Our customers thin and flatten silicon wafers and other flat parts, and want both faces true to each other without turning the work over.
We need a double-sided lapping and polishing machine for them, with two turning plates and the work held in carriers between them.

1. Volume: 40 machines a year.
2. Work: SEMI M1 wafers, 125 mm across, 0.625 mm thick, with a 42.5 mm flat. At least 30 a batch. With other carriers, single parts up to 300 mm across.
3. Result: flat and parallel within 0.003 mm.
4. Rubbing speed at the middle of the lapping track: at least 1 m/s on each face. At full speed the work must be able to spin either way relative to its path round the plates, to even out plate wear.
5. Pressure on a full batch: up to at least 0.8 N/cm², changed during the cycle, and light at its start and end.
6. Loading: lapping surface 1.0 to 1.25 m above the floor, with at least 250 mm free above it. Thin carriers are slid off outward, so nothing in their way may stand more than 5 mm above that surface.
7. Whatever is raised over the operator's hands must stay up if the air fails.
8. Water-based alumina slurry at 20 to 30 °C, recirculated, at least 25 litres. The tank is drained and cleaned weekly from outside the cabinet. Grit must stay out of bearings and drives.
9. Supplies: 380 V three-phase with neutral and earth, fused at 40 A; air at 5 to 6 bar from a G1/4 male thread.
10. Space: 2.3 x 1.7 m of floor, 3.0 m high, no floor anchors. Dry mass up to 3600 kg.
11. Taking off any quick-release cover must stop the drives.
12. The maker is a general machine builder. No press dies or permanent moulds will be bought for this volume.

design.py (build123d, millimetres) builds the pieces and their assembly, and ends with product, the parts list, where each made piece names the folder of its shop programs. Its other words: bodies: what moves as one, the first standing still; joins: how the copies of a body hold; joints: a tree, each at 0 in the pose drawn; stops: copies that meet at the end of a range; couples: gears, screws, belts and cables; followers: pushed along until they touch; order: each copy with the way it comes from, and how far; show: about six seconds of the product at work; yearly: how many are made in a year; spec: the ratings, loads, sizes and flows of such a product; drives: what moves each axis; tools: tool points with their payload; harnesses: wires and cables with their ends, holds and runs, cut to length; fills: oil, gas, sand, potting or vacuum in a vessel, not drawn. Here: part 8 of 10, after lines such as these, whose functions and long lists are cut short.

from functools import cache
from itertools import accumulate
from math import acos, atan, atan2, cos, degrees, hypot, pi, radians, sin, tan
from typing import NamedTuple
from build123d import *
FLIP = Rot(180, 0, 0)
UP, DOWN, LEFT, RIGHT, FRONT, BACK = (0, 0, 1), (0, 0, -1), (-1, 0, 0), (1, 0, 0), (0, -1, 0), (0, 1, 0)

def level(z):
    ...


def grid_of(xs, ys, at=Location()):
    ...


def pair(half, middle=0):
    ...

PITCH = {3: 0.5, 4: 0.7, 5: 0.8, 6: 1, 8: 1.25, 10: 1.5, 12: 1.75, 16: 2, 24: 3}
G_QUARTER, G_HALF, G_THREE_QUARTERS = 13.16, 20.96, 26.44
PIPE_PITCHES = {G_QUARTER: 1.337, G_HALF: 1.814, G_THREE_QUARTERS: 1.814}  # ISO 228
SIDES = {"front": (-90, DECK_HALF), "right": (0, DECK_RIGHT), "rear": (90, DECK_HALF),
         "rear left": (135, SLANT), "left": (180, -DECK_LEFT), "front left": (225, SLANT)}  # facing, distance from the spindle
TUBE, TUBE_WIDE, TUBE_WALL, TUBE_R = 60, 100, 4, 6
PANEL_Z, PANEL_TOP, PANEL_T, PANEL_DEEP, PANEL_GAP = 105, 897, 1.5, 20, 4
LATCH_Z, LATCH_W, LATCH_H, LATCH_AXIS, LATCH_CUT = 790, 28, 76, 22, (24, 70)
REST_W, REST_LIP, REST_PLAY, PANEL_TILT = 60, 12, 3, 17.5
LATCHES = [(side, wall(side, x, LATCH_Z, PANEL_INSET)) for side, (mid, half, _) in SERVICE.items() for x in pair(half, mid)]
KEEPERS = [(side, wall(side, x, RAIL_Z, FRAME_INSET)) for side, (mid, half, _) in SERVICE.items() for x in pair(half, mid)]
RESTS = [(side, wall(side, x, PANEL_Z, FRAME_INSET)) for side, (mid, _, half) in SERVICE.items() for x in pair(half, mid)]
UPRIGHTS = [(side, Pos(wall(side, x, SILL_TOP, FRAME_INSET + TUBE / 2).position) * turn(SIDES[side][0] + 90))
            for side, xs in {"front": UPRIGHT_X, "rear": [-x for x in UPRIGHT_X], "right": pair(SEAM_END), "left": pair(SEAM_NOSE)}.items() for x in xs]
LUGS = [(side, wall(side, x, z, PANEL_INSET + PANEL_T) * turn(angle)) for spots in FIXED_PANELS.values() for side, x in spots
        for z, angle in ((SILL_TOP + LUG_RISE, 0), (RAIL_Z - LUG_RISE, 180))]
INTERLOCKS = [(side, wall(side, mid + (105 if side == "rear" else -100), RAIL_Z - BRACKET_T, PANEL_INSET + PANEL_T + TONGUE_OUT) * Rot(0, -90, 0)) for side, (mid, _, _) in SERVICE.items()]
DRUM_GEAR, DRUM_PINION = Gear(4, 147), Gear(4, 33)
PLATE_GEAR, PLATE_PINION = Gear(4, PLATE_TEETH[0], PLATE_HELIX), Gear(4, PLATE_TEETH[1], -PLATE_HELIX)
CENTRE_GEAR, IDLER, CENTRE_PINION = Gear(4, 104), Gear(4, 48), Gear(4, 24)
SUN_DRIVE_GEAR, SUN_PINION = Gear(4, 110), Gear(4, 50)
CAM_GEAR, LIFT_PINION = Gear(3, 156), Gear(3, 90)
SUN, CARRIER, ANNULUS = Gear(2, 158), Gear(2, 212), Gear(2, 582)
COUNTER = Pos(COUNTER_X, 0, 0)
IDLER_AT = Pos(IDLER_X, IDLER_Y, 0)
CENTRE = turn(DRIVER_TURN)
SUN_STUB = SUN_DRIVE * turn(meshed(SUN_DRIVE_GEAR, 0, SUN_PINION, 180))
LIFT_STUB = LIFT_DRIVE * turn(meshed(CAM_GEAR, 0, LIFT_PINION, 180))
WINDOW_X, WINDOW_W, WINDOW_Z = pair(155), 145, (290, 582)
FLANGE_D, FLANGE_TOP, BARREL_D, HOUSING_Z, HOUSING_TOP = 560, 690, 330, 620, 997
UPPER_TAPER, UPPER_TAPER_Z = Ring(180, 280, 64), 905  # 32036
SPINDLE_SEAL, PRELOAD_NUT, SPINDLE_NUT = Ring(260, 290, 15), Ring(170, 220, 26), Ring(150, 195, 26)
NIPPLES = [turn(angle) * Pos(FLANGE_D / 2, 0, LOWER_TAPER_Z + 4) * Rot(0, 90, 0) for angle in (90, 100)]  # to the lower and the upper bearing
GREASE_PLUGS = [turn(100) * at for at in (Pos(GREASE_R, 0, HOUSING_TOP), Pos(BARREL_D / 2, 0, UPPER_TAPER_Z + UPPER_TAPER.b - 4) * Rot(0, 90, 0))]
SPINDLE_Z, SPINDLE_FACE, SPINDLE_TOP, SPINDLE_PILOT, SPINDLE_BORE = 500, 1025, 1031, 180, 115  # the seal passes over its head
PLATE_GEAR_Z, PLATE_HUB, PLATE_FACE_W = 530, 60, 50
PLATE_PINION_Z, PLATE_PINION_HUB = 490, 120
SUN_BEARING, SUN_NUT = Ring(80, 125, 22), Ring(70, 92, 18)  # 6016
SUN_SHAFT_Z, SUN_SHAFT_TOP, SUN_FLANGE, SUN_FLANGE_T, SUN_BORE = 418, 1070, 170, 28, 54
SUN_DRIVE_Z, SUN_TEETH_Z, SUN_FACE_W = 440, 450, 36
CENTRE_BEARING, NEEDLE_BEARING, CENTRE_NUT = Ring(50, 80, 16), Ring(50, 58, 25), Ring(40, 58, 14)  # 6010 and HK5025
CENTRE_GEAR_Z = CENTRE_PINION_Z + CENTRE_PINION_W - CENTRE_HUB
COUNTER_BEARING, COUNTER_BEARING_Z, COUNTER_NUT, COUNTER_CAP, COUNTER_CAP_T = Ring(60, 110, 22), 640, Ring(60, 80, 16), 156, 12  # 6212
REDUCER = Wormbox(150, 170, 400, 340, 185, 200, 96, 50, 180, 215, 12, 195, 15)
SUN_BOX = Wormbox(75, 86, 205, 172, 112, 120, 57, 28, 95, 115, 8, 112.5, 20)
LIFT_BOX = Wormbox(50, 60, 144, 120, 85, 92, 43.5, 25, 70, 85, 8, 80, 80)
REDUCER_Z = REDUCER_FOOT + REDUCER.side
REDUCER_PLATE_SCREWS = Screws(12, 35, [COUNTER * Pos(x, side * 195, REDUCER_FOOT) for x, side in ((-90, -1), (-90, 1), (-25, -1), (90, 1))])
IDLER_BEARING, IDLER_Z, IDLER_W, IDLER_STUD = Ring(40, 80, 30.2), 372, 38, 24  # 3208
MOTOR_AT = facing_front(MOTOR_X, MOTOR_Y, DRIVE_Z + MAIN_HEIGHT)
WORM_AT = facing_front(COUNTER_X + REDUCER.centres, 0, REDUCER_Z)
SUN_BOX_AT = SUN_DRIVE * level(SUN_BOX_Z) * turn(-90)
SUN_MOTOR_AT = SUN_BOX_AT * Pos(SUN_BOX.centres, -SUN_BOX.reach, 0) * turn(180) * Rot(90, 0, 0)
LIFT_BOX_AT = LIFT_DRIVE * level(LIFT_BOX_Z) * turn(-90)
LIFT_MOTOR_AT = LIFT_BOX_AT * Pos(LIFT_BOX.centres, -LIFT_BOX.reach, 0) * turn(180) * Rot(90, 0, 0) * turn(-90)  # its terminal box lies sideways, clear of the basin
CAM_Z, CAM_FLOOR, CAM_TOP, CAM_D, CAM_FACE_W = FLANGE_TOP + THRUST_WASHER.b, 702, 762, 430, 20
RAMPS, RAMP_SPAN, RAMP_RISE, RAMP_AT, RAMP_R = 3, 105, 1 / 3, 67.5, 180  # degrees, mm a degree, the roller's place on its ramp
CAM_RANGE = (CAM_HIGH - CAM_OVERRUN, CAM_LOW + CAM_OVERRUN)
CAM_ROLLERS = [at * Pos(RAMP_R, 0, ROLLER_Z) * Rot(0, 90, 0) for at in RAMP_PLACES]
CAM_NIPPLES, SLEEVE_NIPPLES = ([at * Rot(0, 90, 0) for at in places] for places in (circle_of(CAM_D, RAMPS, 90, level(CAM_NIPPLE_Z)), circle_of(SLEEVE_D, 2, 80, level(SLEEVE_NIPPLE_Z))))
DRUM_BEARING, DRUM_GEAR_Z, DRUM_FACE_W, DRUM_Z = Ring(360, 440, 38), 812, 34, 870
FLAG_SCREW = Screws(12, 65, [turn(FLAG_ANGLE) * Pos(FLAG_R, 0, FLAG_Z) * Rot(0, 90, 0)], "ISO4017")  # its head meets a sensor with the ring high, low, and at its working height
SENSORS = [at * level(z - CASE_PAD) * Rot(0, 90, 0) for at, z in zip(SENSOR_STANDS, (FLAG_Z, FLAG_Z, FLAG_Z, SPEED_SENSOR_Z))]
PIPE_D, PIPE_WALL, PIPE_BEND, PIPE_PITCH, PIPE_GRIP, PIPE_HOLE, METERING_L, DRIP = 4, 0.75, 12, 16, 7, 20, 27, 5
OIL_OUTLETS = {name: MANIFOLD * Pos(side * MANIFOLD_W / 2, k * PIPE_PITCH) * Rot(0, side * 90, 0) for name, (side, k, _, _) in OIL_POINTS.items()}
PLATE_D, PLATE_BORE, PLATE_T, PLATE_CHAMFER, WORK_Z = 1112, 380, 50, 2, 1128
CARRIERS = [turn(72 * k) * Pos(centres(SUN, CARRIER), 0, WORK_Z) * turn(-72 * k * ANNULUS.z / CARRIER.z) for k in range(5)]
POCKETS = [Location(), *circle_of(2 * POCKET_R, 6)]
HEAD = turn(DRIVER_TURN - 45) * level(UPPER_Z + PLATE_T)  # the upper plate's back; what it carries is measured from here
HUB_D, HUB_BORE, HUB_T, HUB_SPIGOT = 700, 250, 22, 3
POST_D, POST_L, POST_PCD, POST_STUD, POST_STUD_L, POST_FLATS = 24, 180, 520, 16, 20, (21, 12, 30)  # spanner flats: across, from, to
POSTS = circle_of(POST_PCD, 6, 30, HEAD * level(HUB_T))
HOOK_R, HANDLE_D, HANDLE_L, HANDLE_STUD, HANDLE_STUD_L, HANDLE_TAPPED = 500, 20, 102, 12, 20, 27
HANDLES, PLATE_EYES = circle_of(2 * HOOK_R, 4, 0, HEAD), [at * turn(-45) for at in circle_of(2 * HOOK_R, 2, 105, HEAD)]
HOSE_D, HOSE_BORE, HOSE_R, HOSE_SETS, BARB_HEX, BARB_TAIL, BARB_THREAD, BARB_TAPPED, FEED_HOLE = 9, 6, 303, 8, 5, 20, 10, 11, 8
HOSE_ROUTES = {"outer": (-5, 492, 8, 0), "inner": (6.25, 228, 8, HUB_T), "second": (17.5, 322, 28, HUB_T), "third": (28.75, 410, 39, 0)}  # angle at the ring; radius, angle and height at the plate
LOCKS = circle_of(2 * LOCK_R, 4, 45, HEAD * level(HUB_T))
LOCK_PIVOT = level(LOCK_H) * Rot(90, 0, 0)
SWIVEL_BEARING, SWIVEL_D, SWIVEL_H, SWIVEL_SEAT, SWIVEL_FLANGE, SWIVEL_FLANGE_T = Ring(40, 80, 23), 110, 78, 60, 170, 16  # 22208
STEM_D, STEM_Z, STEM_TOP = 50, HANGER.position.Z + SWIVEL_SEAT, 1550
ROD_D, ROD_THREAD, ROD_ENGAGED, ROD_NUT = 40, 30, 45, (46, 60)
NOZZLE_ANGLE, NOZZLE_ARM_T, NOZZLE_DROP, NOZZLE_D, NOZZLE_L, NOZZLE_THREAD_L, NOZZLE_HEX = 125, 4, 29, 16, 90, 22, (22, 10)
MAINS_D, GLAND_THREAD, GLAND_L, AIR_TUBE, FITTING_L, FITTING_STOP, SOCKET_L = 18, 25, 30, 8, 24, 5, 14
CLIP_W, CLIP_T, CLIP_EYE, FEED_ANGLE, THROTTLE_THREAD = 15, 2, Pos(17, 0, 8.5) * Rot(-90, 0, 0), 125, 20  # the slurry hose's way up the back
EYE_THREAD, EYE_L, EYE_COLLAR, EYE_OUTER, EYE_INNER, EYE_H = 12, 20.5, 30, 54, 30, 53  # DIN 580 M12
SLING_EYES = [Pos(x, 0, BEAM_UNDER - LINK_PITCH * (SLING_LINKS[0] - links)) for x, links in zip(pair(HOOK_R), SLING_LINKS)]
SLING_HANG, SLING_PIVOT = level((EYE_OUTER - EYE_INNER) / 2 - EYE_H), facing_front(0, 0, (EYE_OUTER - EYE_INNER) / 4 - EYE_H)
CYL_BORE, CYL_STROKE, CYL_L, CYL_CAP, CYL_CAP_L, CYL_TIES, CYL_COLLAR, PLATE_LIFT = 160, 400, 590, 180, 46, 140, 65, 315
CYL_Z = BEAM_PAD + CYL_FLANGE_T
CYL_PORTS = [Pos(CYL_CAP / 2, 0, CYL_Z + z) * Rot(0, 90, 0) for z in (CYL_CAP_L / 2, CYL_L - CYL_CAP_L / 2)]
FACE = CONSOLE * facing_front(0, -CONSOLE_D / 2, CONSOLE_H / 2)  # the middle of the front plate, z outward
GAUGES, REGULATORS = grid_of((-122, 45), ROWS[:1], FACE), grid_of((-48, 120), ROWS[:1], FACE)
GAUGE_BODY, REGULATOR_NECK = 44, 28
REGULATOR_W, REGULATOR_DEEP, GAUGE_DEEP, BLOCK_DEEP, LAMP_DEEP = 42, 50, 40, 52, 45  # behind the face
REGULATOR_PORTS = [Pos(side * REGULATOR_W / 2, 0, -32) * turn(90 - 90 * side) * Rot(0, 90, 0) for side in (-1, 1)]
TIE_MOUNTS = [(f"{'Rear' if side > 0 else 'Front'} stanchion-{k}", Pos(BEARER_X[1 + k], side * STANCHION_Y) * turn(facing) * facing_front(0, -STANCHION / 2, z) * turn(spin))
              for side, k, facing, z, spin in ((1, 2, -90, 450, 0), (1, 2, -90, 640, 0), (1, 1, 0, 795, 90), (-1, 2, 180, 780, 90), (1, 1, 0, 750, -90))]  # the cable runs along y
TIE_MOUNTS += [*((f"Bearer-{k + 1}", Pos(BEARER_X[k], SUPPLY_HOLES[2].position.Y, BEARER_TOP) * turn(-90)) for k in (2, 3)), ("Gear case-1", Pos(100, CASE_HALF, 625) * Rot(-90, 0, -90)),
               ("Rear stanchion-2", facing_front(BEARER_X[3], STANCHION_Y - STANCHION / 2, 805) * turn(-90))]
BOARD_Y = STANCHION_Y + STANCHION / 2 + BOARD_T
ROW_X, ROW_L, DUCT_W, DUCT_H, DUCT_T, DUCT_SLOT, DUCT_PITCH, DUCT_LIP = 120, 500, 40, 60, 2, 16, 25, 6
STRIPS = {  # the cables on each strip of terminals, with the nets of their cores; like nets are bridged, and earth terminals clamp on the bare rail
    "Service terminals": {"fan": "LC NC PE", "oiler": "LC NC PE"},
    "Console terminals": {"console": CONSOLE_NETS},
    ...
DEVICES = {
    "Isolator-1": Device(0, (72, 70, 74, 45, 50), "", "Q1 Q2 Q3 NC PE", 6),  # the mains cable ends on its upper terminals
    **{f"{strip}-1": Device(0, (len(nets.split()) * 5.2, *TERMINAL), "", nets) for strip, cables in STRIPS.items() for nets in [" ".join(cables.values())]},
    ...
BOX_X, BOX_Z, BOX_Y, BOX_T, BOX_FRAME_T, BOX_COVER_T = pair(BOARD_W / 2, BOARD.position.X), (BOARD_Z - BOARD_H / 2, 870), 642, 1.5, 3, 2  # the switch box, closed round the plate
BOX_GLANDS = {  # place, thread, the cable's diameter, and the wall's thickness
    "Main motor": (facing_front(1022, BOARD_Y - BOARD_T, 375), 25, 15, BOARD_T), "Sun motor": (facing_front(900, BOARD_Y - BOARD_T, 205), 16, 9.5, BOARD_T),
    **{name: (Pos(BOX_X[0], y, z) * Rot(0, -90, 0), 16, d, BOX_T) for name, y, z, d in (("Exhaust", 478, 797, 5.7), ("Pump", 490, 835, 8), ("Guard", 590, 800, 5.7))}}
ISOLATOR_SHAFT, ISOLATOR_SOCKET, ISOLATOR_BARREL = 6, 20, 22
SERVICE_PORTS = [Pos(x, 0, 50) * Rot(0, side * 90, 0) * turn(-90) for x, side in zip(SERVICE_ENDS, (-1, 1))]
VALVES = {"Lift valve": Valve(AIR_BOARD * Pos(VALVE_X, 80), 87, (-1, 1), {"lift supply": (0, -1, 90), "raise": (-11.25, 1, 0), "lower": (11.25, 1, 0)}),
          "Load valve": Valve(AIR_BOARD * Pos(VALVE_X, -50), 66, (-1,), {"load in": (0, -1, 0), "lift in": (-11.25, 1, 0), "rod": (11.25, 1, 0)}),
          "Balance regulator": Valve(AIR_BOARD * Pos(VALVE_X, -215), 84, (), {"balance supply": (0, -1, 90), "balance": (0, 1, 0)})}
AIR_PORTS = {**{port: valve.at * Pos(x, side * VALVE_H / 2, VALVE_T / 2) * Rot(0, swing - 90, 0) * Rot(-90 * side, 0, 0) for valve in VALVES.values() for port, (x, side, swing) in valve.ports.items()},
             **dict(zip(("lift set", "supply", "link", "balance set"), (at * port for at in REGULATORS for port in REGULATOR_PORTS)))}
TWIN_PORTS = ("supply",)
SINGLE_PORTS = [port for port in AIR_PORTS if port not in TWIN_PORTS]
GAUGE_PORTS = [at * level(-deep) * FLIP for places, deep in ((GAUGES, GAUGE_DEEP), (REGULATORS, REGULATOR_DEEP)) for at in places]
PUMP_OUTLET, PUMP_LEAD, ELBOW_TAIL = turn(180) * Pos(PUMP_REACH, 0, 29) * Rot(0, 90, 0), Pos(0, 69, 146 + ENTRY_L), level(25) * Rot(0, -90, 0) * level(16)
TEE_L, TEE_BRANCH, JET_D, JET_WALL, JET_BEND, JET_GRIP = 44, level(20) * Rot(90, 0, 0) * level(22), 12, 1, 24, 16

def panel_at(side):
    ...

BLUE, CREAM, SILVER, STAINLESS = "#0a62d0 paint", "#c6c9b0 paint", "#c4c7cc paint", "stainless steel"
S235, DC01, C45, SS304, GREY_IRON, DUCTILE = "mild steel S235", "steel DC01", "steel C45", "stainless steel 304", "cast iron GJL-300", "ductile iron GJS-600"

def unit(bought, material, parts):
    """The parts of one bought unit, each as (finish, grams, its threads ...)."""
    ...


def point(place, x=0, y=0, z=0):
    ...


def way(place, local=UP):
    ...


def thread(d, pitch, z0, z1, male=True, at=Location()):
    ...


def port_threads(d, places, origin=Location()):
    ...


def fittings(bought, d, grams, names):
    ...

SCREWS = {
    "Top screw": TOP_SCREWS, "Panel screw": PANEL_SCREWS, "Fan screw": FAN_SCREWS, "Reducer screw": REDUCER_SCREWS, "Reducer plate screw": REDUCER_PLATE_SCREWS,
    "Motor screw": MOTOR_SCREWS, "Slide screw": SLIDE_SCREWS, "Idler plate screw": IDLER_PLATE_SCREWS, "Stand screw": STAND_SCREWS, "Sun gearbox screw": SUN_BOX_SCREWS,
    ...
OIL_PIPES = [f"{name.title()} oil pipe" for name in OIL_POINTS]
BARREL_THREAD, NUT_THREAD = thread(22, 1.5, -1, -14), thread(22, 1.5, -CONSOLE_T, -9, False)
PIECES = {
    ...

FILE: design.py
    **{name: {**piece, "flexible": True} for name, piece in {
        **unit("internal circlip DIN472 80 x 2.5", "spring steel", {"Idler circlip": ("blackened steel", 24)}),
        **unit("external circlip, plain section, for shaft 360 x 2.5", "spring steel", {"Sleeve circlip": ("blackened steel", 165)}),
        **unit("banded cogged wedge belt 3 x XPB 1250", "rubber", {"Belt": ("black rubber", 990)}),
        **{f"{route.title()} hose": {"bought": f"soft PVC hose 9 x 6, {route} run", "material": "PVC", "finish": "#aeb6c0 plastic", "grams": 11} for route in HOSE_ROUTES},
        **unit("flexible corrugated cable conduit 72 x 69", "PVC", {"Cable trunk": (BLUE, 300)})}.items()},
    **unit("rubber drain hose 58 x 48.5", "rubber EPDM", {"Drain hose": ("black rubber", 400)}),
    "Wafer": {"bought": "silicon wafer 125 x 0.625", "material": "silicon", "finish": "#565b66 plastic", "grams": 17.8, "prop": True},
    **{name: {"bought": "eye bolt DIN580 M12, 340 kg, steel C15E", "material": "steel", "finish": finish, "grams": 163, "threads": [thread(EYE_THREAD, PITCH[EYE_THREAD], -EYE_L, 0)]}
       for name, finish in (("Plate eye", "zinc steel"), ("Beam eye", BLUE))},
    **{name: {"bought": "hose barb fitting M10x1, hose 6 mm, straight, nickel-plated brass", "material": "brass", "finish": "nickel", "grams": 13.8, "threads": [thread(BARB_THREAD, 1, -1, -8)]}
       for name in ("Ring barb", "Plate barb")},
    **unit("link chain 8 x 32, 5 links, with master link and eye hook with safety latch, 1000 kg", "steel", {"Long chain hook": (BLUE, 1050)}),
    **unit("link chain 8 x 32, 3 links, with master link and eye hook with safety latch, 1000 kg", "steel", {"Short chain hook": (BLUE, 970)}),
    **unit("tie-rod air cylinder 160 x 400, rod 40, magnetic piston with 65 stop spacer, 11300 N pull at 6 bar", "aluminium",
           {"Cylinder body": ("#d9d9d2 paint", 16200, *(thread(16, 2, 0, 24, False, at) for at in grid_of(pair(CYL_TIES / 2), pair(CYL_TIES / 2))),
                              *(thread(G_HALF, 1.814, 0, -12, False, level(-CYL_Z) * at) for at in CYL_PORTS)),
            "Cylinder rod": ("chrome", 10800, thread(ROD_THREAD, 2, -ROD_ENGAGED, NOZZLE_ARM_T + ROD_NUT[1] + 2))}),
    **fittings("short push-in fitting G1/2 for 8 mm air tube, 10 bar", G_HALF, 48, "Service fitting"),
    **fittings("swivelling push-in elbow G1/2 for 8 mm air tube, 10 bar", G_HALF, 55, "Air inlet"),
    **fittings("short push-in fitting G1/4 for 8 mm air tube, 10 bar", G_QUARTER, 29, "Cap fitting, Gauge fitting"),
    **fittings("swivelling push-in elbow G1/4 for 8 mm air tube, 10 bar", G_QUARTER, 40, "Air elbow"),
    **fittings("swivelling push-in double elbow G1/4 for two 8 mm air tubes, 10 bar", G_QUARTER, 70, "Twin elbow, Cylinder elbow"),
    **fittings("push-in fitting G1/4 for 8 mm oil tube, 16 bar", G_QUARTER, 29, "Oil inlet"),
    **unit("panel socket M8, 3 pins, G1/4 thread, 24 V, with lead", "brass", {"Sensor socket": ("nickel", 15, thread(G_QUARTER, 1.337, 0, -8))}),
    **unit("brass lock nut G1/4", "brass", {"Socket nut": ("nickel", 4, thread(G_QUARTER, 1.337, 0, 4, False))}),
    **unit("cable gland M25 x 1.5 for 13 to 18 mm", "PA6", {"Mains gland": ("black plastic", 18, thread(GLAND_THREAD, 1.5, 0, -12))}),
    **unit("hand diaphragm valve DN8, bulkhead stem M20 x 1.5, two tails with clamping nuts for 8 mm hose", "PP", {"Throttle valve": ("grey plastic", 70, thread(THROTTLE_THREAD, 1.5, 0, -13))}),
    **unit("self-adhesive cable tie mount 28 x 28", "PA6", {"Tie mount": ("white plastic", 2)}),
    **unit("one-footed nylon hose saddle 12 mm, for M6", "PA6", {"Hose clip": ("black plastic", 3)}),
    **unit("reed switch 24 V with tie-rod clamp and lead", "PA6", {"Reed switch": ("grey plastic", 20)}),
    **unit("signal tower foot M12 with blanking cap", "ABS", {"Beacon foot": ("#e4e4d6 plastic", 12, thread(12, 1.75, 0, -14))}),
    **unit("industrial push button 22 mm, momentary, 1 NO, 24 V", "PA6",
           {"Button head": ("chrome", 12, BARREL_THREAD), "Button block": ("grey plastic", 22, NUT_THREAD), "Green button": ("#3f9a78 plastic", 2.5), "Amber button": ("#e08a3c plastic", 2.5)}),

    **unit("selector switch 22 mm with chrome bezel, two positions, 1 NO, 24 V", "PA6",
           {"Selector head": ("chrome", 12, BARREL_THREAD), "Selector block": ("grey plastic", 22, NUT_THREAD), "Selector handle": ("black plastic", 7)}),
    **unit("contact block for a push button 22 mm, 1 NC with positive opening, 24 V", "PA6", {"Halt block": ("grey plastic", 22, NUT_THREAD)}),
    **unit("spring-return selector head 22 mm with chrome bezel, for the same handle and block", "PA6", {"Jog head": ("chrome", 12, BARREL_THREAD)}),
    **unit("panel indicator lamp 22 mm, LED, 24 V DC", "PC",
           {"Lamp head": ("black plastic", 8, BARREL_THREAD), "Lamp body": ("grey plastic", 14, NUT_THREAD), "Red lens": ("#d0142c plastic", 4), "Green lens": ("#5fe07a plastic", 4)}),
    **unit("panel potentiometer 22 mm, 10 kOhm", "PA6",
           {"Speed control head": ("chrome", 12, BARREL_THREAD), "Speed control body": ("grey plastic", 20, NUT_THREAD), "Speed knob": ("black plastic", 6)}),
    **unit("emergency stop button 22 mm with chrome bezel and 40 mm mushroom, 2 NC, 24 V", "PA6",
           {"Stop button head": ("chrome", 14, BARREL_THREAD), "Stop button block": ("grey plastic", 32, NUT_THREAD), "Stop mushroom": ("#e8453c plastic", 14)}),
    **unit("panel pressure gauge 50, 0 to 10 bar, back entry G1/4", "steel",
           {"Gauge case": ("chrome", 91, thread(GAUGE_BODY, 1.5, -1, -14), *port_threads(G_QUARTER, GAUGE_PORTS[:1], GAUGES[0])), "Gauge dial": ("white paint", 2.4), "Gauge pointer": ("black paint", 0.3),
            "Gauge clamp": ("zinc steel", 20, thread(GAUGE_BODY, 1.5, 0, 8, False))}),
    **unit("panel air regulator G1/4 with free return, 0.5 to 8 bar", "aluminium",
           {"Regulator body": ("dark grey paint", 160, thread(REGULATOR_NECK, 1.5, 0, 14), *port_threads(G_QUARTER, [*REGULATOR_PORTS, level(-REGULATOR_DEEP) * FLIP])),
            "Regulator nut": ("black plastic", 6, thread(REGULATOR_NECK, 1.5, 0, 8, False)),
            "Regulator knob": ("black plastic", 18)}),
    **unit("text display with keys 150 x 92, 24 V 4 W", "ABS V0",
           {"Text display": ("#c4c6b4 plastic", 280), "Display clamp": ("black plastic", 15), "Grey screen": ("#66767e plastic", 8), "Blue screen": ("#3518ee plastic", 8)}),
    **unit("preset counter and timer 48 x 48, 24 V 3 W", "PC V0", {"Counter": ("dark grey plastic", 110), "Counter clamp": ("black plastic", 6), "Counter window": ("#bdb6b4 plastic", 1)}),
    **unit("panel speed meter 52 x 26, 24 V 1 W", "PC V0", {"Speed meter": ("#8a7468 plastic", 50), "Speed meter clamp": ("black plastic", 4), "Speed meter window": ("#7c3f34 plastic", 1)}),
    **unit("frequency inverter 11 kW, 400 V, 27 A, with DC choke, safe torque off and RS-485, 180 x 330 x 190", "PC-ABS V0", {"Main inverter": ("dark grey plastic", 6800)}),
    **unit("frequency inverter 1.5 kW, 400 V, 4.1 A, with safe torque off and RS-485, 105 x 143 x 158", "PC-ABS V0", {"Sun inverter": ("dark grey plastic", 1400)}),
    **unit("top-hat rail 35 x 7.5, 500 long", "steel", {"Device rail": ("zinc steel", 180)}),
    **unit("top-hat rail 35 x 7.5, 553 long", "steel", {"Terminal rail": ("zinc steel", 200)}),
    **{f"{name} gland": {"bought": f"cable gland M{d} x 1.5 for {bore} mm", "material": "PA6", "finish": "grey plastic", "grams": d - 8, "threads": [thread(d, 1.5, 0, -12)]}
       for name, (_, d, bore, _) in BOX_GLANDS.items()},
    **{name: {"bought": f"gland lock nut M{d} x 1.5", "material": "brass", "finish": "nickel", "grams": d - 4, "threads": [thread(d, 1.5, 0, 5, False)]}
       for name, d in {**{f"{name} gland nut": d for name, (_, d, _, _) in BOX_GLANDS.items()}, "Coupling nut": GLAND_THREAD}.items()},
    **unit("padlockable rotary handle with 6 mm shaft for an isolator, 22 mm fixing", "PA6", {
        "Isolator plate": ("yellow plastic", 35, thread(ISOLATOR_BARREL, 1.5, 0, -12)), "Isolator nut": ("black plastic", 2, thread(ISOLATOR_BARREL, 1.5, 0, 6, False)), "Isolator handle": ("red plastic", 90)}),
    **unit("self-adhesive cable entry foam 20 x 40", "foam", {"Entry foam": ("black rubber", 25)}),
    **unit("self-adhesive foam duct collar 135 x 115", "foam", {"Fan collar": ("black rubber", 12)}),
    **unit("rubber grommet 12 x 20", "rubber", {"Earth grommet": ("black rubber", 2)}),
    **unit("mains axial fan 280 x 280 x 80, 230 V 130 W, 1800 m3/h", "aluminium", {"Exhaust fan frame": ("black paint", 1500), "Exhaust fan rotor": ("black paint", 1300)}),
    **unit("fan finger guard 280", "ABS", {"Exhaust grille": ("#d5d6c4 plastic", 280)}),
    **unit("bulkhead connector M25 x 1.5, G1/4 to 8 mm air tube, 10 bar", "brass", {"Air coupling": ("blackened steel", 85, thread(GLAND_THREAD, 1.5, -1, -16))}),
    **unit("weld-on ball valve DN15", SS304, {"Drain cock": (STAINLESS, 200)}),
    **unit("weld-on bow handle 150", SS304, {"Tank handle": (STAINLESS, 100)}),
    **unit("run tee G3/4 with olive and nut for 12 mm pipe", SS304,
           {"Bypass tee": (STAINLESS, 260, thread(G_THREE_QUARTERS, PIPE_PITCHES[G_THREE_QUARTERS], 0, -12), *port_threads(G_THREE_QUARTERS, [level(TEE_L)]))}),
    **unit("slotted wiring duct 40 x 60, 500 long", "PVC", {"Cross duct": ("grey plastic", 125)}),
    **unit("slotted wiring duct 40 x 60, 500 long, opened for three branches", "PVC", {"Riser duct": ("grey plastic", 120)}),
    **unit("clip-on cover for wiring duct 40, 249 long", "PVC", {"Duct cover": ("grey plastic", 25)}),
    **{name: {"bought": f"{bought}, rail clip", "material": "PA6-GF30 V0", "finish": "light grey plastic", "grams": grams} for name, bought, grams in (
        ("Isolator", "rotary isolator switch 4-pole 63 A 400 V with earth terminal and shrouds, for a shaft", 380),
        ("Earth terminals", "strip of 5 rail earth terminals 16 mm2", 200), ("Main breaker", "circuit breaker 3-pole C40 400 V", 330), ("Motor breaker", "circuit breaker 3-pole C10 400 V", 330),
        ("Control breaker", "circuit breaker 1-pole C4 230 V", 110), ("Lift starter", "motor protection breaker 0.63 to 1 A 400 V", 260), ("Pump starter", "motor protection breaker 0.4 to 0.63 A 400 V", 260),
        ("Main contactor", "contactor 3-pole 50 A with mirror contact, coil 24 V DC", 1000),
        ("Reversing contactor", "reversing contactor pair 9 A, mechanically interlocked, each coil 24 V DC wired through the other's NC contact", 480), ("Small contactor", "contactor 3-pole 9 A, coil 24 V DC with suppressor", 220),
        ("Control supply", "rail power supply 24 V 2.5 A 60 W", 330), ("Safety relay", "safety relay 24 V, two channels", 193), ("Controller", "PLC CPU, 14 in, 10 relay outputs on a supply of their own, two RS-485 ports, 24 V", 415),
        ("Signal module", "PLC module, 8 in, 8 out, 24 V", 180), ("Analogue module", "PLC analogue module, 2 in, 4 out, 0 to 10 V, 24 V", 200),
        *((strip, f"strip of {count} rail terminals 2.5 mm2 24 A with bridges", count * 8) for strip in STRIPS for count in [len(DEVICES[f"{strip}-1"].below.split())]))},
    **unit("air service unit G1/2: lockable shut-off, filter regulator with gauge, mist separator, dump valve 24 V 3 W, pressure switch 24 V, wall brackets, 10 bar", "aluminium",
           {"Air service unit": ("grey paint", 2500, *port_threads(G_HALF, SERVICE_PORTS))}),
    **{name: {"bought": bought, "material": "aluminium", "finish": "aluminium", "grams": grams, "threads": port_threads(G_QUARTER, map(AIR_PORTS.get, VALVES[name].ports), VALVES[name].at)} for name, bought, grams in (
        ("Lift valve", "solenoid air valve 5/3, exhaust centre, G1/4, 24 V 3 W, with throttling silencers and leads", 323),
        ("Load valve", "solenoid air valve 3/2, direct-acting selector, G1/4, 24 V 3 W, with lead", 200), ("Balance regulator", "proportional air regulator G1/4, 0 to 5 bar for 0 to 10 V, 24 V 3 W, with lead", 260))},
    **unit("timed oil pump with 2 L tank and wall bracket, 230 V 25 W, 15 bar", "aluminium", {"Oiler": ("grey paint", 2600)}),
    **unit("sealless slurry immersion pump 40 L/min, 270 deep, 400 V 120 W", "cast iron", {"Slurry pump": ("grey paint", 5200, *port_threads(G_THREE_QUARTERS, [PUMP_OUTLET]))}),
    **unit("hose elbow G3/4 with tail and clamping nut for 8 mm hose", "PP", {"Feed elbow": ("grey plastic", 30, thread(G_THREE_QUARTERS, PIPE_PITCHES[G_THREE_QUARTERS], 0, -12))}),
}
for name, finish in {"Panel screw": CREAM, "Panel washer": CREAM, "Column screw": BLUE, "Pillar screw": BLUE, "Beam cover screw": BLUE, "Fan screw": "zinc steel", "Hood screw": "zinc steel",
                     **dict.fromkeys(("Segment screw", "Sun seat screw", "Sun gear screw", "Table screw", "Plate flange screw", "Lock screw", "Post screw",
                                      "Swivel screw", "Drum screw", "Countershaft cap screw", "Disc screw", "Face screw", "Pump screw"), STAINLESS)}.items():
    PIECES[name]["finish"] = finish
for name, origin, nuts in (("Main spindle", SPINDLE_Z, ((SPINDLE_NUT, 2, PLATE_GEAR_Z), (PRELOAD_NUT, 3, HOUSING_Z))), ("Sun shaft", SUN_SHAFT_Z, ((SUN_NUT, 2, SUN_DRIVE_Z),)),
                           ("Centre shaft", CENTRE_GEAR_Z, ((CENTRE_NUT, 1.5, CENTRE_GEAR_Z),)), ("Swivel stem", 0, ((CENTRE_NUT, 1.5, -SWIVEL_BEARING.b),)),
                           ("Countershaft", REDUCER_Z, ((COUNTER_NUT, 2, PLATE_PINION_Z), (COUNTER_NUT, 2, COUNTER_BEARING_Z + COUNTER_BEARING.b + COUNTER_NUT.b)))):
    PIECES[name].setdefault("threads", []).extend(thread(nut.bore, pitch, top - origin - nut.b, top - origin) for nut, pitch, top in nuts)
PIECES["Plate flange"]["threads"] = [thread(POST_STUD, 2, 0, -HUB_T, False, HEAD.inverse() * at) for at in POSTS]
PIECES["Upper plate"]["threads"] = [thread(HANDLE_STUD, 1.75, 0, -22, False, HEAD.inverse() * at) for at in HANDLES]


def each(name, count=None):
    return [f"{name}-{k + 1}" for k in range(count or len(SCREWS[name].seats))]


def copies(names):
    """Copies from a list in words: a bare name is the first copy, or all of a screw pattern; "Pin*3" is three."""
    out = []
    for name in names.split(", "):
        piece, _, count = name.partition("*")
        out += [name] if name[0] == "@" or name.rpartition("-")[2].isdigit() else each(piece, int(count) if count else None if piece in SCREWS else 1)
    return out


def put(names, side=UP, travel=150, **more):
    return {"put": copies(names) if isinstance(names, str) else names, "from": list(side), "travel": travel, **more}


def first(names):
    return {"put": copies(names)}


def one_by_one(names, side=UP, travel=150):
    return [put([copy], side, travel) for copy in copies(names)]


def screw_in(name, *numbers, beyond=2):
    screws = SCREWS[name]
    numbers = numbers or range(1, len(screws.seats) + 1)
    return put([f"{name}-{k}" for k in numbers], way(screws.seats[numbers[0] - 1]), screws.length + beyond)


def singly(name, beyond=2):
    return [screw_in(name, k + 1, beyond=beyond) for k in range(len(SCREWS[name].seats))]


def led(names, *moves):
    """A step with several straight moves, each (direction, length), from its place outward."""
    return {"put": copies(names), "path": [list(Vector(*side) * length) for side, length in moves]}


def group(name, parts, side=UP, travel=400, **more):
    """Steps that build a sub-assembly aside, and put it in."""
    return [{"group": name, "steps": parts}, put(f"@{name}", side, travel, **more)]


def end_fixing(washer, kind, k):
    """The washer, lock washer and screw in the end of a shaft."""
    return [*one_by_one(f"{washer}, {kind} lock washer-{k}", way(SCREWS[f"{kind} screw"].seats[k - 1]), 30), screw_in(f"{kind} screw", k)]


def oil_pipe(name):
    return led(f"{name.title()} oil pipe", (way(OIL_OUTLETS[name]), PIPE_GRIP + 0.5), (UP, 300))


def glands_in(*names):
    return [put(f"{name} {part}", way(BOX_GLANDS[name][0], side), 15) for name in names for part, side in (("gland", UP), ("gland nut", DOWN))]


def elbow_in(port):
    return f"Twin elbow-{TWIN_PORTS.index(port) + 1}" if port in TWIN_PORTS else f"Air elbow-{SINGLE_PORTS.index(port) + 1}"


def plug_in(port):
    return put([elbow_in(port)], way(AIR_PORTS[port]), 20)


def joined(how, *pairs):
    return [[a, b, how] for many, one in pairs for a in copies(many) for b in copies(one)]


def hinge(name, on, moves, place, **more):
    return {"name": name, "type": "hinge", "on": on, "moves": moves, "at": point(place), "axis": way(place), **more}


def couple(follows, drive, ratio, between, **more):
    return {"follows": follows, "drive": drive, "ratio": ratio, "between": copies(between), **more}


def as_stocked(item):
    """Names the copies of shared pieces, which the lists call by their use."""
    if isinstance(item, dict):
        return {word: as_stocked(value) for word, value in item.items()}
    return [as_stocked(value) for value in item] if isinstance(item, list) else STOCKED.get(item, item) if isinstance(item, str) else item


# Like standard parts are one piece, whatever they are used for.
SHARED = {
    "Button screw M4x8": "Hood screw, Sun inverter screw, Strap screw", "Button screw M5x8": "Counter box screw, Device rail screw, Main inverter screw, Cleat screw, Box cover screw",
    "Cap screw M4x35": "Valve screw, Exhaust screw, Inner grille screw, Interlock screw", "Cap screw M5x30": "Manifold screw, Pipe clamp screw",
    "Cap screw M6x12": "Mounting plate screw, Oiler screw, Shield screw, Hose clip screw, Service unit screw", "Cap screw M6x16": "Sensor stand screw, Retainer screw",
    "Cap screw M8x16": "Console screw, Earth screw", "Cap screw M8x20": "Sun gearbox screw, Lift gearbox screw", "Cap screw M8x25": "Countershaft cap screw, Collar screw, Lock screw",
    "Cap screw M8x35": "Segment screw, Sun gear screw", "Cap screw M10x35": "Drum screw, Swivel screw",
    "Cap screw M12x50": "Post screw, Arm screw", "Thin nut M12": "Flag nut, Beacon nut", "Dowel 10x30": "Case dowel, Drive dowel*4", "Stub key": "Gearbox key*2, Sun pinion key",
    "Cap screw M10x25": "Bridge screw, Stub screw", "Cap screw M12x25": "Reducer screw, Idler plate screw", "Cap screw M12x35": "Slide screw, Case screw, Mount screw, Reducer plate screw",
    "Cap screw M12x40": "Table screw, Plate flange screw", "Cap screw M16x40": "End screw, Cylinder flange screw",
    "Nut M4": "Fan nut*4, Exhaust nut*8, Tongue nut*6", "Lock nut M40": "Centre nut, Swivel nut", "Hose barb": "Ring barb*32, Plate barb*32",
    "Tube fitting": "Cap fitting*4, Gauge fitting*4", "Twin elbow": "Twin elbow, Cylinder elbow", "Field terminals": "Guard terminals, Sensor terminals",
    "Small gland": "Exhaust gland, Guard gland", "Gland nut M16": "Sun motor gland nut, Exhaust gland nut, Pump gland nut, Guard gland nut",
    "Gland nut M25": "Main motor gland nut, Coupling nut"}
STOCKED = {use: f"{name}-{k}" for name, uses in SHARED.items() for k, use in enumerate(copies(uses), 1)}
for name, uses in SHARED.items():
    PIECES[name], *_ = [PIECES.pop(use.partition("*")[0]) for use in uses.split(", ")]

SILLS = dict(zip(SIDES, copies("Long sill-1, End sill, Long sill-2, Slant sill-2, Nose sill, Slant sill-1")))
RAILS = dict(zip(SIDES, copies("Front rail, End rail, Rear rail, Slant rail-2, Nose rail, Slant rail-1")))
DOORS = {"front": "Long panel-1", "right": "End panel-1", "rear": "Long panel-2"}
SELECTOR_HEADS = "Selector head*2, Jog head*3, Selector head-3"
HOSE_COPIES = [copy for route in HOSE_ROUTES for copy in each(f"{route.title()} hose", HOSE_SETS)]
WAFERS = [[f"Wafer-{len(POCKETS) * k + n + 1}" for n in range(len(POCKETS))] for k in range(len(CARRIERS))]

BODIES = {
    "frame": copies("Bed plate, Gear case, Beam"),
    "main rotor": copies("Main motor rotor, Motor pulley, Driving bush"),
    "worm": copies("Reducer worm, Worm pulley, Driven bush"),
    "countershaft": copies("Countershaft, Reducer wheel, Reducer key, Centre pinion key, Plate pinion key, Drum pinion key, Pinion collar, Collar screw, Centre pinion, Plate pinion, Drum pinion, "
                           "Countershaft nut*2, Countershaft bearing inner, End washer-2, End lock washer-2, End screw-2"),
    "lower plate": copies("Main spindle, Upper bearing cone, Lower bearing cone, Preload nut, Spindle key*2, Plate gear, Spindle nut, Sun bearing outer*2, Plate table, Table screw, "
                          "Lower plate, Drive pin*3, Face plug*4"),
    "idler": copies("Idler, Idler bearing outer, Idler circlip"),
    "driver": copies("Centre shaft, Centre bearing inner, Centre key*2, Centre gear, Centre nut, Driver key, Driver drum, End washer-1, End lock washer-1, End screw-1"),
    "sun": copies("Sun shaft, Sun spacer, Centre seal, Sun bearing inner*2, Sun key, Sun drive gear, Sun nut, Needle bearing, Centre bearing outer, Sun seat, Sun seat screw, Sun gear, Sun gear screw"),
    "sun pinion": copies("Sun stub, Sun gearbox wheel, Sun pinion, Gearbox key-1, Sun pinion key, Stub washer*2, Stub lock washer*2, Stub screw*2"),
    "sun rotor": copies("Sun motor rotor"),
    "lift cam": copies("Lift cam, Flag screw, Flag nut, Grease nipple-3, Grease nipple-4, Grease nipple-5"),
    "lift pinion": copies("Lift stub, Lift gearbox wheel, Lift pinion, Gearbox key-2, Lift pinion key, Stub washer-3, Stub washer-4, Stub lock washer-3, Stub lock washer-4, "
                          "Stub screw-3, Stub screw-4"),
    "lift rotor": copies("Lift motor rotor"),
    "sleeve": copies("Lift sleeve, Cam roller*3, Cam roller pin*3, Drum bearing inner, Sleeve circlip, Sleeve wiper, Grease nipple-6, Grease nipple-7"),
    "ring": copies("Drum gear, Drum bearing outer, Drum retainer, Retainer screw, Ring drum, Bearing cover, Drum screw, Ring segment*6, Segment screw"),
    "rod": copies("Cylinder rod, Rod nut, Nozzle arm, Feed nozzle, Nozzle nut, Swivel stem, Swivel bearing inner, Swivel nut"),
    "upper plate": copies("Upper plate, Plate flange, Plate flange screw, Plate handle*4, Plate eye*2, Lock bracket*4, Lock pin*4, Lock screw, Hanger post*6, Hanger plate, Slurry ring, "
                          "Post screw, Ring barb*32, Plate barb*32, Swivel housing, Swivel spacer, Swivel screw, Swivel bearing outer, Cover disc, Disc screw") + HOSE_COPIES,
    "middle wafers": [wafers[0] for wafers in WAFERS],  # they mark the orbit of the carriers' centres; the carriers have no arm, and roll free between sun and ring
    **{f"carrier {k}": [f"Carrier-{k}", *wafers[1:]] for k, wafers in enumerate(WAFERS, 1)},
    "long chain": copies("Long chain hook"),
    "short chain": copies("Short chain hook"),
    **{f"lock arm {k}": [f"Lock arm-{k}", f"Lock roller-{k}"] for k in range(1, len(LOCKS) + 1)},
    **{f"{side} panel": [panel, f"Guard tongue-{n}", *(f"{part}-{k}" for k in (2 * n - 1, 2 * n) for part in ("Latch body", "Latch clamp", "Tongue stud", "Tongue nut"))]
       for n, (side, panel) in enumerate(DOORS.items(), 1)},
    **{f"latch {k}": [f"Latch lever-{k}", f"Latch cam-{k}"] for k in range(1, len(LATCHES) + 1)},
}

JOINS = [
    # MAG fillet welds on the frame and the pillar, TIG on stainless and on the console
    *([tubes[a], tubes[b], "weld"] for tubes in (SILLS, RAILS) for a, b in zip(SIDES, [*list(SIDES)[1:], "front"])),
    *([f"Upright-{k}", tubes[side], "weld"] for k, (side, _) in enumerate(UPRIGHTS, 1) for tubes in (SILLS, RAILS)),
    *([f"Panel lug-{k}", (SILLS if k % 2 else RAILS)[side], "weld"] for k, (side, _) in enumerate(LUGS, 1)),
    *([f"Panel rest-{k}", SILLS[side], "weld"] for k, (side, _) in enumerate(RESTS, 1)),
    *([f"{name}-{k}", RAILS[side], "weld"] for name, sided in (("Latch keeper", KEEPERS), ("Interlock bracket", INTERLOCKS)) for k, (side, _) in enumerate(sided, 1)),
    *([f"Tongue stud-{k}", DOORS[side], "weld"] for k, (side, _) in enumerate(LATCHES, 1)), ["Earth boss-1", SILLS["rear"], "weld"],
    *([f"{pipe}-1", f"Metering unit-{k}", "crimp"] for k, pipe in enumerate(OIL_PIPES, 1)), ["Jet pipe-1", "Bypass tee-1", "crimp"],  # olives
    *joined("weld", ("Bearer*4", "Long sill*2, Bed plate"), ("Foot gusset*2", "Bearer-1"), ("Foot pad*2", "Bearer-4"), ("Foot gusset-1", "Slant sill-1"), ("Foot gusset-2", "Slant sill-2"),
            ("Foot pad-1", "Long sill-1"), ("Foot pad-2", "Long sill-2"), ("Front stanchion-1, Rear stanchion-1", "Bearer-3"), ("Front stanchion-2, Rear stanchion-2", "Bearer-4"),
            ("Front stanchion*2, End rail, Slant rail-1", "Cable bar-1"), ("Rear stanchion*2, End rail, Slant rail-2", "Cable bar-2"),
            ("Cable bar*2", "Cross bar"), ("Long sill*2, Slant sill*2, End sill, Nose sill", "Floor sheet"),
            ("Pillar foot, Pillar cap", "Pillar"), ("Basin wall, Basin collar, Drain spout", "Basin floor"), ("Basin rim, Guard rest*4", "Basin wall"), ("Tank side, Tank front", "Tank trough"),
            ("Console tray, Console roof", "Console back, Console bezel"), ("Drain cock, Tank handle", "Tank front"), ("Tank runner-1", "Bearer-1"), ("Tank runner-2", "Bearer-2"),
            ("Switch box floor, Switch box frame, Box cleat*4", "Switch box hood"), ("Switch box floor", "Switch box frame")),
    *joined("glue", ("Deck", "Cabinet top"), ("Basin rim", "Deck"), ("Oil dam*2, Worm dam", "Bed plate")),  # bedded in polyurethane sealant, as is the gear case's foot
    *([f"Tie mount-{k}", copy, "glue"] for k, (copy, _) in enumerate(TIE_MOUNTS, 1)),
    *joined("glue", ("Entry foam, Fan collar", "Switch box hood")), ["Earth grommet-1", "Switch box floor-1", "snap"],
    *joined("rests", ("Splash guard", "Guard rest*4"), ("Tank trough", "Tank runner*2"), ("Tank lid", "Tank trough, Tank side, Tank front"), ("Strainer", "Tank lid"),
            ("Oil tray", "Floor sheet"), ("Lower plate", "Plate table")),
    *joined("press", ("Upper bearing cup, Lower bearing cup, Spindle seal, Guide key", "Spindle housing"), ("Upper bearing cone, Lower bearing cone, Sun bearing outer*2, Spindle key*2", "Main spindle"),
            ("Sun bearing inner-1, Needle bearing, Centre bearing outer, Sun key", "Sun shaft"), ("Centre bearing inner, Centre key*2, Driver key", "Centre shaft"),
            ("Countershaft bearing inner, Reducer key, Centre pinion key, Plate pinion key, Drum pinion key", "Countershaft"), ("Idler bearing outer", "Idler"),
            ("Gearbox key-1, Sun pinion key", "Sun stub"), ("Gearbox key-2, Lift pinion key", "Lift stub"), ("Driving bush", "Main motor rotor"), ("Driven bush", "Reducer worm"),
            ("Drum bearing inner, Cam roller pin*3", "Lift sleeve"), ("Drum bearing outer", "Drum gear"), ("Swivel bearing inner", "Swivel stem"),
            ("Drain hose", "Drain spout"), ("Case dowel, Diamond pin", "Gear case"), ("Drive pin*3", "Plate table"), ("Centre seal", "Sun seat"),
            ("Locating post", "Reducer plate"), ("Drive dowel*2", "Bed plate"), ("Drive dowel-3, Drive dowel-4", "Gear case"), ("Sleeve wiper", "Lift sleeve"),
            ("Cam stop pin", "Spindle housing"), ("Cable trunk", "Console arm, Column"), ("Board standoff*6", "Console back")),
    *([f"Lock pin-{k}", f"Lock bracket-{k}", "press"] for k in range(1, len(LOCKS) + 1)),
    *([hose, f"{barb}-{k}", "press"] for k, hose in enumerate(HOSE_COPIES, 1) for barb in ("Ring barb", "Plate barb")),
    *joined("clamp", ("Console arm", "Column"), ("Reed switch*2", "Cylinder body"), ("Drain clip", "Drain hose"), ("Pinion collar", "Countershaft")),
    *([a, b, how] for how, these, those in (  # within bought controls
        ("snap", "Green button*2, Amber button*2, Red lens*2, Green lens, Selector handle*6, Stop mushroom", f"Button head*4, Lamp head*3, {SELECTOR_HEADS}, Stop button head"),
        ("press", "Speed knob, Regulator knob*2, Gauge pointer*2, Gauge dial*2", "Speed control head, Regulator body*2, Gauge case*2, Gauge case*2"),
        ("glue", "Grey screen, Blue screen, Counter window*2, Speed meter window", "Text display*2, Counter*2, Speed meter"),
        ("press", "Display clamp*2, Counter clamp*2, Speed meter clamp, Latch clamp*6", "Text display*2, Counter*2, Speed meter, Latch body*6"))
      for a, b in zip(copies(these), copies(those))),
    *([copy, copies("Terminal rail, Device rail*2")[device.rail], "clamp"] for copy, device in DEVICES.items()),
    *([f"Duct cover-{2 * k + half}", duct, "clamp"] for k, duct in enumerate(copies("Cross duct*3, Riser duct")) for half in (1, 2)),
]

JOINTS = [
    hinge("lower plate", "frame", "lower plate", level(UPPER_TAPER_Z)),
    hinge("countershaft", "frame", "countershaft", COUNTER * level(COUNTER_BEARING_Z)),
    hinge("worm", "frame", "worm", WORM_AT),
    hinge("main motor", "frame", "main rotor", MOTOR_AT),
    hinge("idler", "frame", "idler", IDLER_AT * level(IDLER_Z)),
    hinge("driver", "frame", "driver", level(SUN_SHAFT_TOP)),
    hinge("sun", "frame", "sun", level(SPINDLE_TOP)),
    hinge("sun pinion", "frame", "sun pinion", SUN_BOX_AT),
    hinge("sun motor", "frame", "sun rotor", SUN_MOTOR_AT),
    hinge("lift cam", "frame", "lift cam", level(CAM_Z), range=list(CAM_RANGE)),
    hinge("lift pinion", "frame", "lift pinion", LIFT_BOX_AT),
    hinge("lift motor", "frame", "lift rotor", LIFT_MOTOR_AT),
    {"name": "ring lift", "type": "slide", "on": "frame", "moves": "sleeve", "at": [0, 0, DRUM_GEAR_Z], "axis": list(UP), "range": [-RAMP_RISE * angle for angle in CAM_RANGE[::-1]]},
    hinge("ring", "sleeve", "ring", level(DRUM_GEAR_Z)),
    {"name": "plate lift", "type": "slide", "on": "frame", "moves": "rod", "at": [0, 0, CYL_Z], "axis": list(UP), "range": [0, PLATE_LIFT]},
    *(hinge(chain, "frame", chain, at * SLING_PIVOT, slack=True) for chain, at in zip(("long chain", "short chain"), SLING_EYES)),
    hinge("upper plate", "rod", "upper plate", level(STEM_Z)),
    hinge("orbit", "frame", "middle wafers", level(WORK_Z)),
    *(hinge(f"carrier {k}", "middle wafers", f"carrier {k}", at) for k, at in enumerate(CARRIERS, 1)),
    *(hinge(f"lock arm {k}", "upper plate", f"lock arm {k}", at * LOCK_PIVOT * FLIP, range=[0, 180], holds_by="hand") for k, at in enumerate(LOCKS, 1)),
    *(hinge(f"{side} panel", "frame", f"{side} panel", panel_at(side) * Pos(0, 2 * PANEL_T, -2 * PANEL_T) * Rot(0, 90, 0), range=[0, PANEL_TILT], lifts_off=True, holds_by="hand",
            after={f"latch {k}": 90 for k, (s, _) in enumerate(LATCHES, 1) if s == side}) for side in DOORS),
    *(hinge(f"latch {k}", f"{side} panel", f"latch {k}", at * Pos(0, LATCH_AXIS), holds_by=[f"Latch body-{k}", f"Latch lever-{k}"]) for k, (side, at) in enumerate(LATCHES, 1)),
]

# Turns for one turn of the lower plate. The sun's inverter is slaved to the main one, at a ratio that the recipe sets.
RING_TURNS, SUN_TURNS = PLATE_GEAR.z / PLATE_PINION.z * DRUM_PINION.z / DRUM_GEAR.z, 0.6
ORBIT_TURNS = (SUN.z * SUN_TURNS + ANNULUS.z * RING_TURNS) / (SUN.z + ANNULUS.z)
SPIN_TURNS = (RING_TURNS - ORBIT_TURNS) * ANNULUS.z / CARRIER.z
COUPLES = [
    couple("countershaft", "lower plate", -PLATE_GEAR.z / PLATE_PINION.z, "Plate pinion, Plate gear"),
    couple("worm", "countershaft", REDUCER.ratio, "Reducer worm, Reducer wheel", unit=True),
    {"follows": "main motor", "drive": "worm", "between": copies("Motor pulley, Worm pulley"), "belt": "Belt-1"},
    couple("ring", "countershaft", -DRUM_PINION.z / DRUM_GEAR.z, "Drum gear, Drum pinion"),
    couple("idler", "countershaft", -CENTRE_PINION.z / IDLER.z, "Idler, Centre pinion"),
    couple("driver", "idler", -IDLER.z / CENTRE_GEAR.z, "Centre gear, Idler"),
    couple("upper plate", "driver", 1, "Lock roller, Driver drum"),
    couple("carrier 1", "ring", SPIN_TURNS / RING_TURNS, "Carrier, Ring segment", planet=True),
    couple("sun", "carrier 1", SUN_TURNS / SPIN_TURNS, "Sun gear, Carrier", planet=True),
    couple("orbit", "sun", ORBIT_TURNS / SUN_TURNS, "Carrier, Sun gear", planet=True),
    *(couple(f"carrier {k}", "sun", SPIN_TURNS / SUN_TURNS, f"Carrier-{k}, Sun gear", planet=True) for k in range(2, len(CARRIERS) + 1)),
    couple("sun pinion", "sun", -SUN_DRIVE_GEAR.z / SUN_PINION.z, "Sun pinion, Sun drive gear"),
    couple("sun motor", "sun pinion", SUN_BOX.ratio, "Sun motor rotor, Sun gearbox wheel", unit=True),
    couple("lift pinion", "lift cam", -CAM_GEAR.z / LIFT_PINION.z, "Lift pinion, Lift cam"),
    couple("lift motor", "lift pinion", LIFT_BOX.ratio, "Lift motor rotor, Lift gearbox wheel", unit=True),
]

OUT, IN = way(FACE), way(FACE, DOWN)
FRAME_STEPS = [
    first("Long sill-1"), *one_by_one("End sill, Long sill-2, Slant sill-2, Nose sill, Slant sill-1"), put("Bearer*4"), put("Foot gusset*2, Foot pad*2"), put("Bed plate"), put("Floor sheet", DOWN),
    put("Front stanchion*2, Rear stanchion*2, Tank runner*2"), put("Upright*12"), put("Cable bar*2"), put("Cross bar"), *one_by_one("Front rail, End rail, Rear rail, Slant rail-2, Nose rail, Slant rail-1"),
    *(put([f"{name}-{k}" for name, sided in (("Panel lug", LUGS), ("Panel rest", RESTS), ("Latch keeper", KEEPERS), ("Interlock bracket", INTERLOCKS)) for k, (s, _) in enumerate(sided, 1) if s == side],
          way(panel_at(side))) for side in SIDES),
    put("Earth boss", BACK, 100)]
DRIVE_STEPS = [
    put("Oil dam*2, Worm dam", UP, 900), led("Oil tray", (FRONT, 150), (UP, 110), (FRONT, 400)),
    *group("reducer", [
        first("Reducer plate"), put("Locating post"), put("Reducer case, Reducer wheel, Reducer worm", UP, 300), screw_in("Reducer screw"),
        *group("idler", [first("Idler plate"), put("Idler stud"), put("Idler nut", DOWN)]),
        screw_in("Idler plate screw"), *group("idler gear", [first("Idler"), put("Idler bearing inner, Idler bearing outer", DOWN), put("Idler circlip", DOWN)]),
        *end_fixing("Idler washer", "Stub", 5)], travel=900),
    *group("main motor", [first("Motor slide"), put("Main motor case, Main motor cowl, Main motor rotor"),
                          led("Motor screw-1, Motor screw-2", (UP, 31), (LEFT, 80)), led("Motor screw-3, Motor screw-4", (UP, 31), (RIGHT, 80)), put("Motor pulley, Driving bush", FRONT)], travel=900),
    put("Slide washer*4", UP, 10), screw_in("Slide screw"), put("Drive dowel*2", UP, 30),
    *group("sun drive", [
        first("Sun drive stand"), put("Sun gearbox case, Sun gearbox wheel, Sun motor case, Sun motor cowl, Sun motor rotor"), screw_in("Sun gearbox screw"),
        *group("sun stub", [first("Sun stub"), put("Gearbox key-1, Sun pinion key", way(SUN_STUB, RIGHT), 20), put("Sun pinion"), *end_fixing("Stub washer-2", "Stub", 2)]),
        *end_fixing("Stub washer-1", "Stub", 1)], travel=900),
    led("Stand screw", (UP, 45), (LEFT, 700))]
SPINDLE_STEPS = [
    *group("gear case", [
        first("Gear case"), put("Oil inlet", FRONT, 30), put("Spindle housing"), screw_in("Housing screw"),
        *(put([copy], way(at), 20) for copy, at in zip(copies("Grease nipple*2, Grease plug*2"), NIPPLES + GREASE_PLUGS)),
        put("Upper bearing cup"), put("Lower bearing cup", DOWN, 600),
        *group("spindle", [first("Main spindle"), put("Upper bearing cone", DOWN, 550)], UP, 550), put("Spindle seal", UP, 80),  # the cone is shrunk on
        *one_by_one("Lower bearing cone, Preload nut, Grease shield", DOWN, 600), screw_in("Shield screw"),
        put("Spindle key-1", RIGHT, 30), put("Spindle key-2", LEFT, 30), *one_by_one("Plate gear, Spindle nut", DOWN, 500),
        put("Countershaft bearing outer, Countershaft bearing inner"),
        *group("countershaft", [
            first("Countershaft"), put("Plate pinion key", RIGHT, 30), *one_by_one("Plate pinion, Countershaft nut-1", DOWN, 480), put("Centre pinion key", RIGHT, 30),
            *one_by_one("Centre pinion, Pinion collar", DOWN, 300), screw_in("Collar screw"), put("Reducer key", RIGHT, 30)],
            DOWN, 780, lead=2 * pi * PLATE_PINION.r / tan(radians(PLATE_PINION.helix)), at=point(COUNTER)),
        put("Countershaft nut-2", UP, 400), put("Countershaft cap", UP, 400), screw_in("Countershaft cap screw"),
        *group("sun shaft", [first("Sun shaft"), put("Sun bearing outer-1, Sun bearing inner-1", DOWN, 650)], UP, 650),  # into the warmed spindle
        put("Sun spacer", DOWN, 900), put("Sun bearing outer-2, Sun bearing inner-2", DOWN, 450), put("Sun key", RIGHT, 30),
        *one_by_one("Sun drive gear, Sun nut, Needle bearing", DOWN, 400), put("Centre bearing outer, Centre bearing inner"), put("Centre shaft", UP, 800),
        put("Centre key-1", way(CENTRE, RIGHT), 30), put("Centre key-2", way(CENTRE, LEFT), 30), *one_by_one("Centre gear, Centre nut", DOWN, 320),
        put("Diamond pin", DOWN, 40)], travel=900),
    put("Case dowel", UP, 40), screw_in("Case screw"),
    # The reducer has stood loose, and the countershaft has centred it; only now is it screwed down, through the case's windows and arch.
    *(led(f"Reducer plate screw-{k}", (UP, REDUCER_PLATE_SCREWS.length + 1), (LEFT, x - WINDOW_X[1]), (UP, 170), (BACK if y > 0 else FRONT, 600))
      for k in (4, 3, 2, 1) for x, y, _ in [point(REDUCER_PLATE_SCREWS.seats[k - 1])]),

    # Pulley and belt go in as they are changed: through the end panel's opening, the belt with the motor slid in.
    led("Worm pulley, Driven bush", (FRONT, 70), (RIGHT, 215), (UP, 400), (BACK, 70), (RIGHT, 600)), {"put": ["Belt-1"], "in_place": "wound"}, screw_in("Draw screw", beyond=TUBE),
    *group("manifold", [first("Oil manifold"), put("Manifold plug", FRONT, 20), put("Metering unit*3", RIGHT, 20), put("Metering unit-4, Metering unit-5", LEFT, 20), put("Manifold seal", DOWN, 20)]),
    screw_in("Manifold screw"), put("Pipe clamp-1"), oil_pipe("plate"), oil_pipe("idler"), oil_pipe("sun"), led("Pipe clamp-2", (FRONT, 60), (DOWN, 4), (RIGHT, 200)),
    put("Cam stop pin", UP, 40), *one_by_one("Thrust washer, Lift cam", UP, 650), put("Guide key", RIGHT, 30),
    *group("flag", [first("Flag screw"), put("Flag nut", way(FLAG_SCREW.seats[0], DOWN), 30)], way(FLAG_SCREW.seats[0]), 30),
    *(step for k, (stand, at) in enumerate(zip(copies("Limit stand*3, Speed stand"), SENSORS), 1) for step in group(f"sensor {k}", [
        first(f"Proximity sensor-{k}"), *one_by_one(f"Sensor nut-{k}, {stand}, Sensor nut-{k + len(SENSORS)}", way(at, DOWN), 80)], travel=400)),
    screw_in("Sensor stand screw"),
    *group("lift sleeve", [
        first("Lift sleeve"), put("Cam roller*3", DOWN), *(put([f"Cam roller pin-{k}"], way(at), 40) for k, at in enumerate(CAM_ROLLERS, 1)),
        put("Drum bearing inner, Drum bearing outer"), put("Sleeve circlip"), put("Sleeve wiper"), put("Drum gear"), put("Drum retainer", DOWN), screw_in("Retainer screw")], travel=650),
    *(put(f"Grease nipple-{k}", way(at), 20) for k, at in enumerate(CAM_NIPPLES + SLEEVE_NIPPLES, len(NIPPLES) + 1)),
    put("Drum pinion key", RIGHT, 30), put("Drum pinion"), *end_fixing("End washer-2", "End", 2),
    oil_pipe("drum"), put("Pipe clamp-3, Pipe clamp-4"), screw_in("Pipe clamp screw"),
    *group("lift drive", [
        first("Lift bridge"), put("Lift gearbox case, Lift gearbox wheel, Lift motor case, Lift motor cowl, Lift motor rotor"), screw_in("Lift gearbox screw"),
        *group("lift stub", [first("Lift stub"), put("Gearbox key-2, Lift pinion key", way(LIFT_STUB, RIGHT), 20), put("Lift pinion", DOWN), *end_fixing("Stub washer-3", "Stub", 3)], DOWN),
        *end_fixing("Stub washer-4", "Stub", 4)], LEFT, 100),
    put("Drive dowel-3, Drive dowel-4", UP, 30), screw_in("Bridge screw"), led("Lift oil pipe", (LEFT, PIPE_GRIP + 0.5), (UP, 12), (FRONT, 750))]
SUPPLY_STEPS = [
    *(put(f"Tie mount-{k}", way(at), 20) for k, (_, at) in enumerate(TIE_MOUNTS, 1)),
    *group("electrics", [
        first("Electrical plate"), put("Terminal rail, Device rail*2, Cross duct*3", BACK), put("Riser duct", BACK), screw_in("Device rail screw"), *(put([copy], LEFT, ROW_L + 20) for copy in DEVICES),
        put("Sun inverter", BACK), screw_in("Sun inverter screw"),
        *group("switch box", [first("Switch box hood"), put("Box cleat*4", DOWN, 800), put("Switch box floor", DOWN), put("Switch box frame", BACK), put("Earth grommet", DOWN, 20), put("Entry foam", FRONT, 30)], BACK),
        screw_in("Cleat screw", beyond=BOX_Y - BOARD_Y), *glands_in("Exhaust", "Pump", "Guard")], UP, 800),
    put("Fan collar", RIGHT, 100), led("Main motor gland, Sun motor gland", (FRONT, 50), (UP, 800)),
    led("Main motor gland nut", (BACK, 15), (LEFT, 30), (BACK, 400)), led("Sun motor gland nut", (BACK, 15), (RIGHT, 60), (BACK, 400)),
    screw_in("Mounting plate screw", 1, 2, 3, 4, beyond=320), led("Main inverter", (BACK, 20), (DOWN, 50), (BACK, 400)), screw_in("Main inverter screw"),
    put("Earth washer", UP, 30), screw_in("Earth screw"),
    led("Duct cover-1, Duct cover-3, Duct cover-5", (BACK, 20), (LEFT, 100), (BACK, 300)), put("Duct cover-2, Duct cover-4, Duct cover-6", BACK, 300), led("Duct cover-7, Duct cover-8", (BACK, 20), (UP, 10), (BACK, 300)),
    *group("air plate", [
        first("Air plate"), put("Oiler", FRONT),
        *(step for name, valve in VALVES.items() for step in group(name.lower(), [first(name), *map(plug_in, valve.ports)], FRONT)),
        screw_in("Oiler screw"), screw_in("Valve screw")], UP, 800),
    screw_in("Mounting plate screw", 5, 6, 7, 8, beyond=320),
    {"group": "service unit", "steps": [first("Air service unit"), put("Air inlet", LEFT, 20), put("Service fitting", RIGHT, 20)]},
    led("@service unit", (FRONT, 30), (LEFT, 90), (FRONT, 300)), screw_in("Service unit screw"),
    {"group": "tank", "steps": [first("Tank trough"), put("Tank side, Tank front"), put("Drain cock, Tank handle", BACK), put("Tank lid"), put("Strainer"),
                                *group("pump", [first("Slurry pump"), *one_by_one("Bypass tee, Feed elbow", LEFT, 30), put("Jet pipe", BACK, 30)]), *singly("Pump screw")]},
    put("@tank", BACK, 400),
    put("Cabinet top", UP, 500), *singly("Top screw", TUBE), put("Deck", UP, 500),
    *group("basin", [first("Basin floor"), put("Basin wall, Basin collar"), put("Basin rim, Guard rest*4"), put("Drain spout", DOWN), put("Drain hose", DOWN), put("Drain clip", DOWN, 500)], travel=1000),
    *(put(f"Interlock-{k}", way(at), 30) for k, (_, at) in enumerate(INTERLOCKS, 1)), *singly("Interlock screw")]
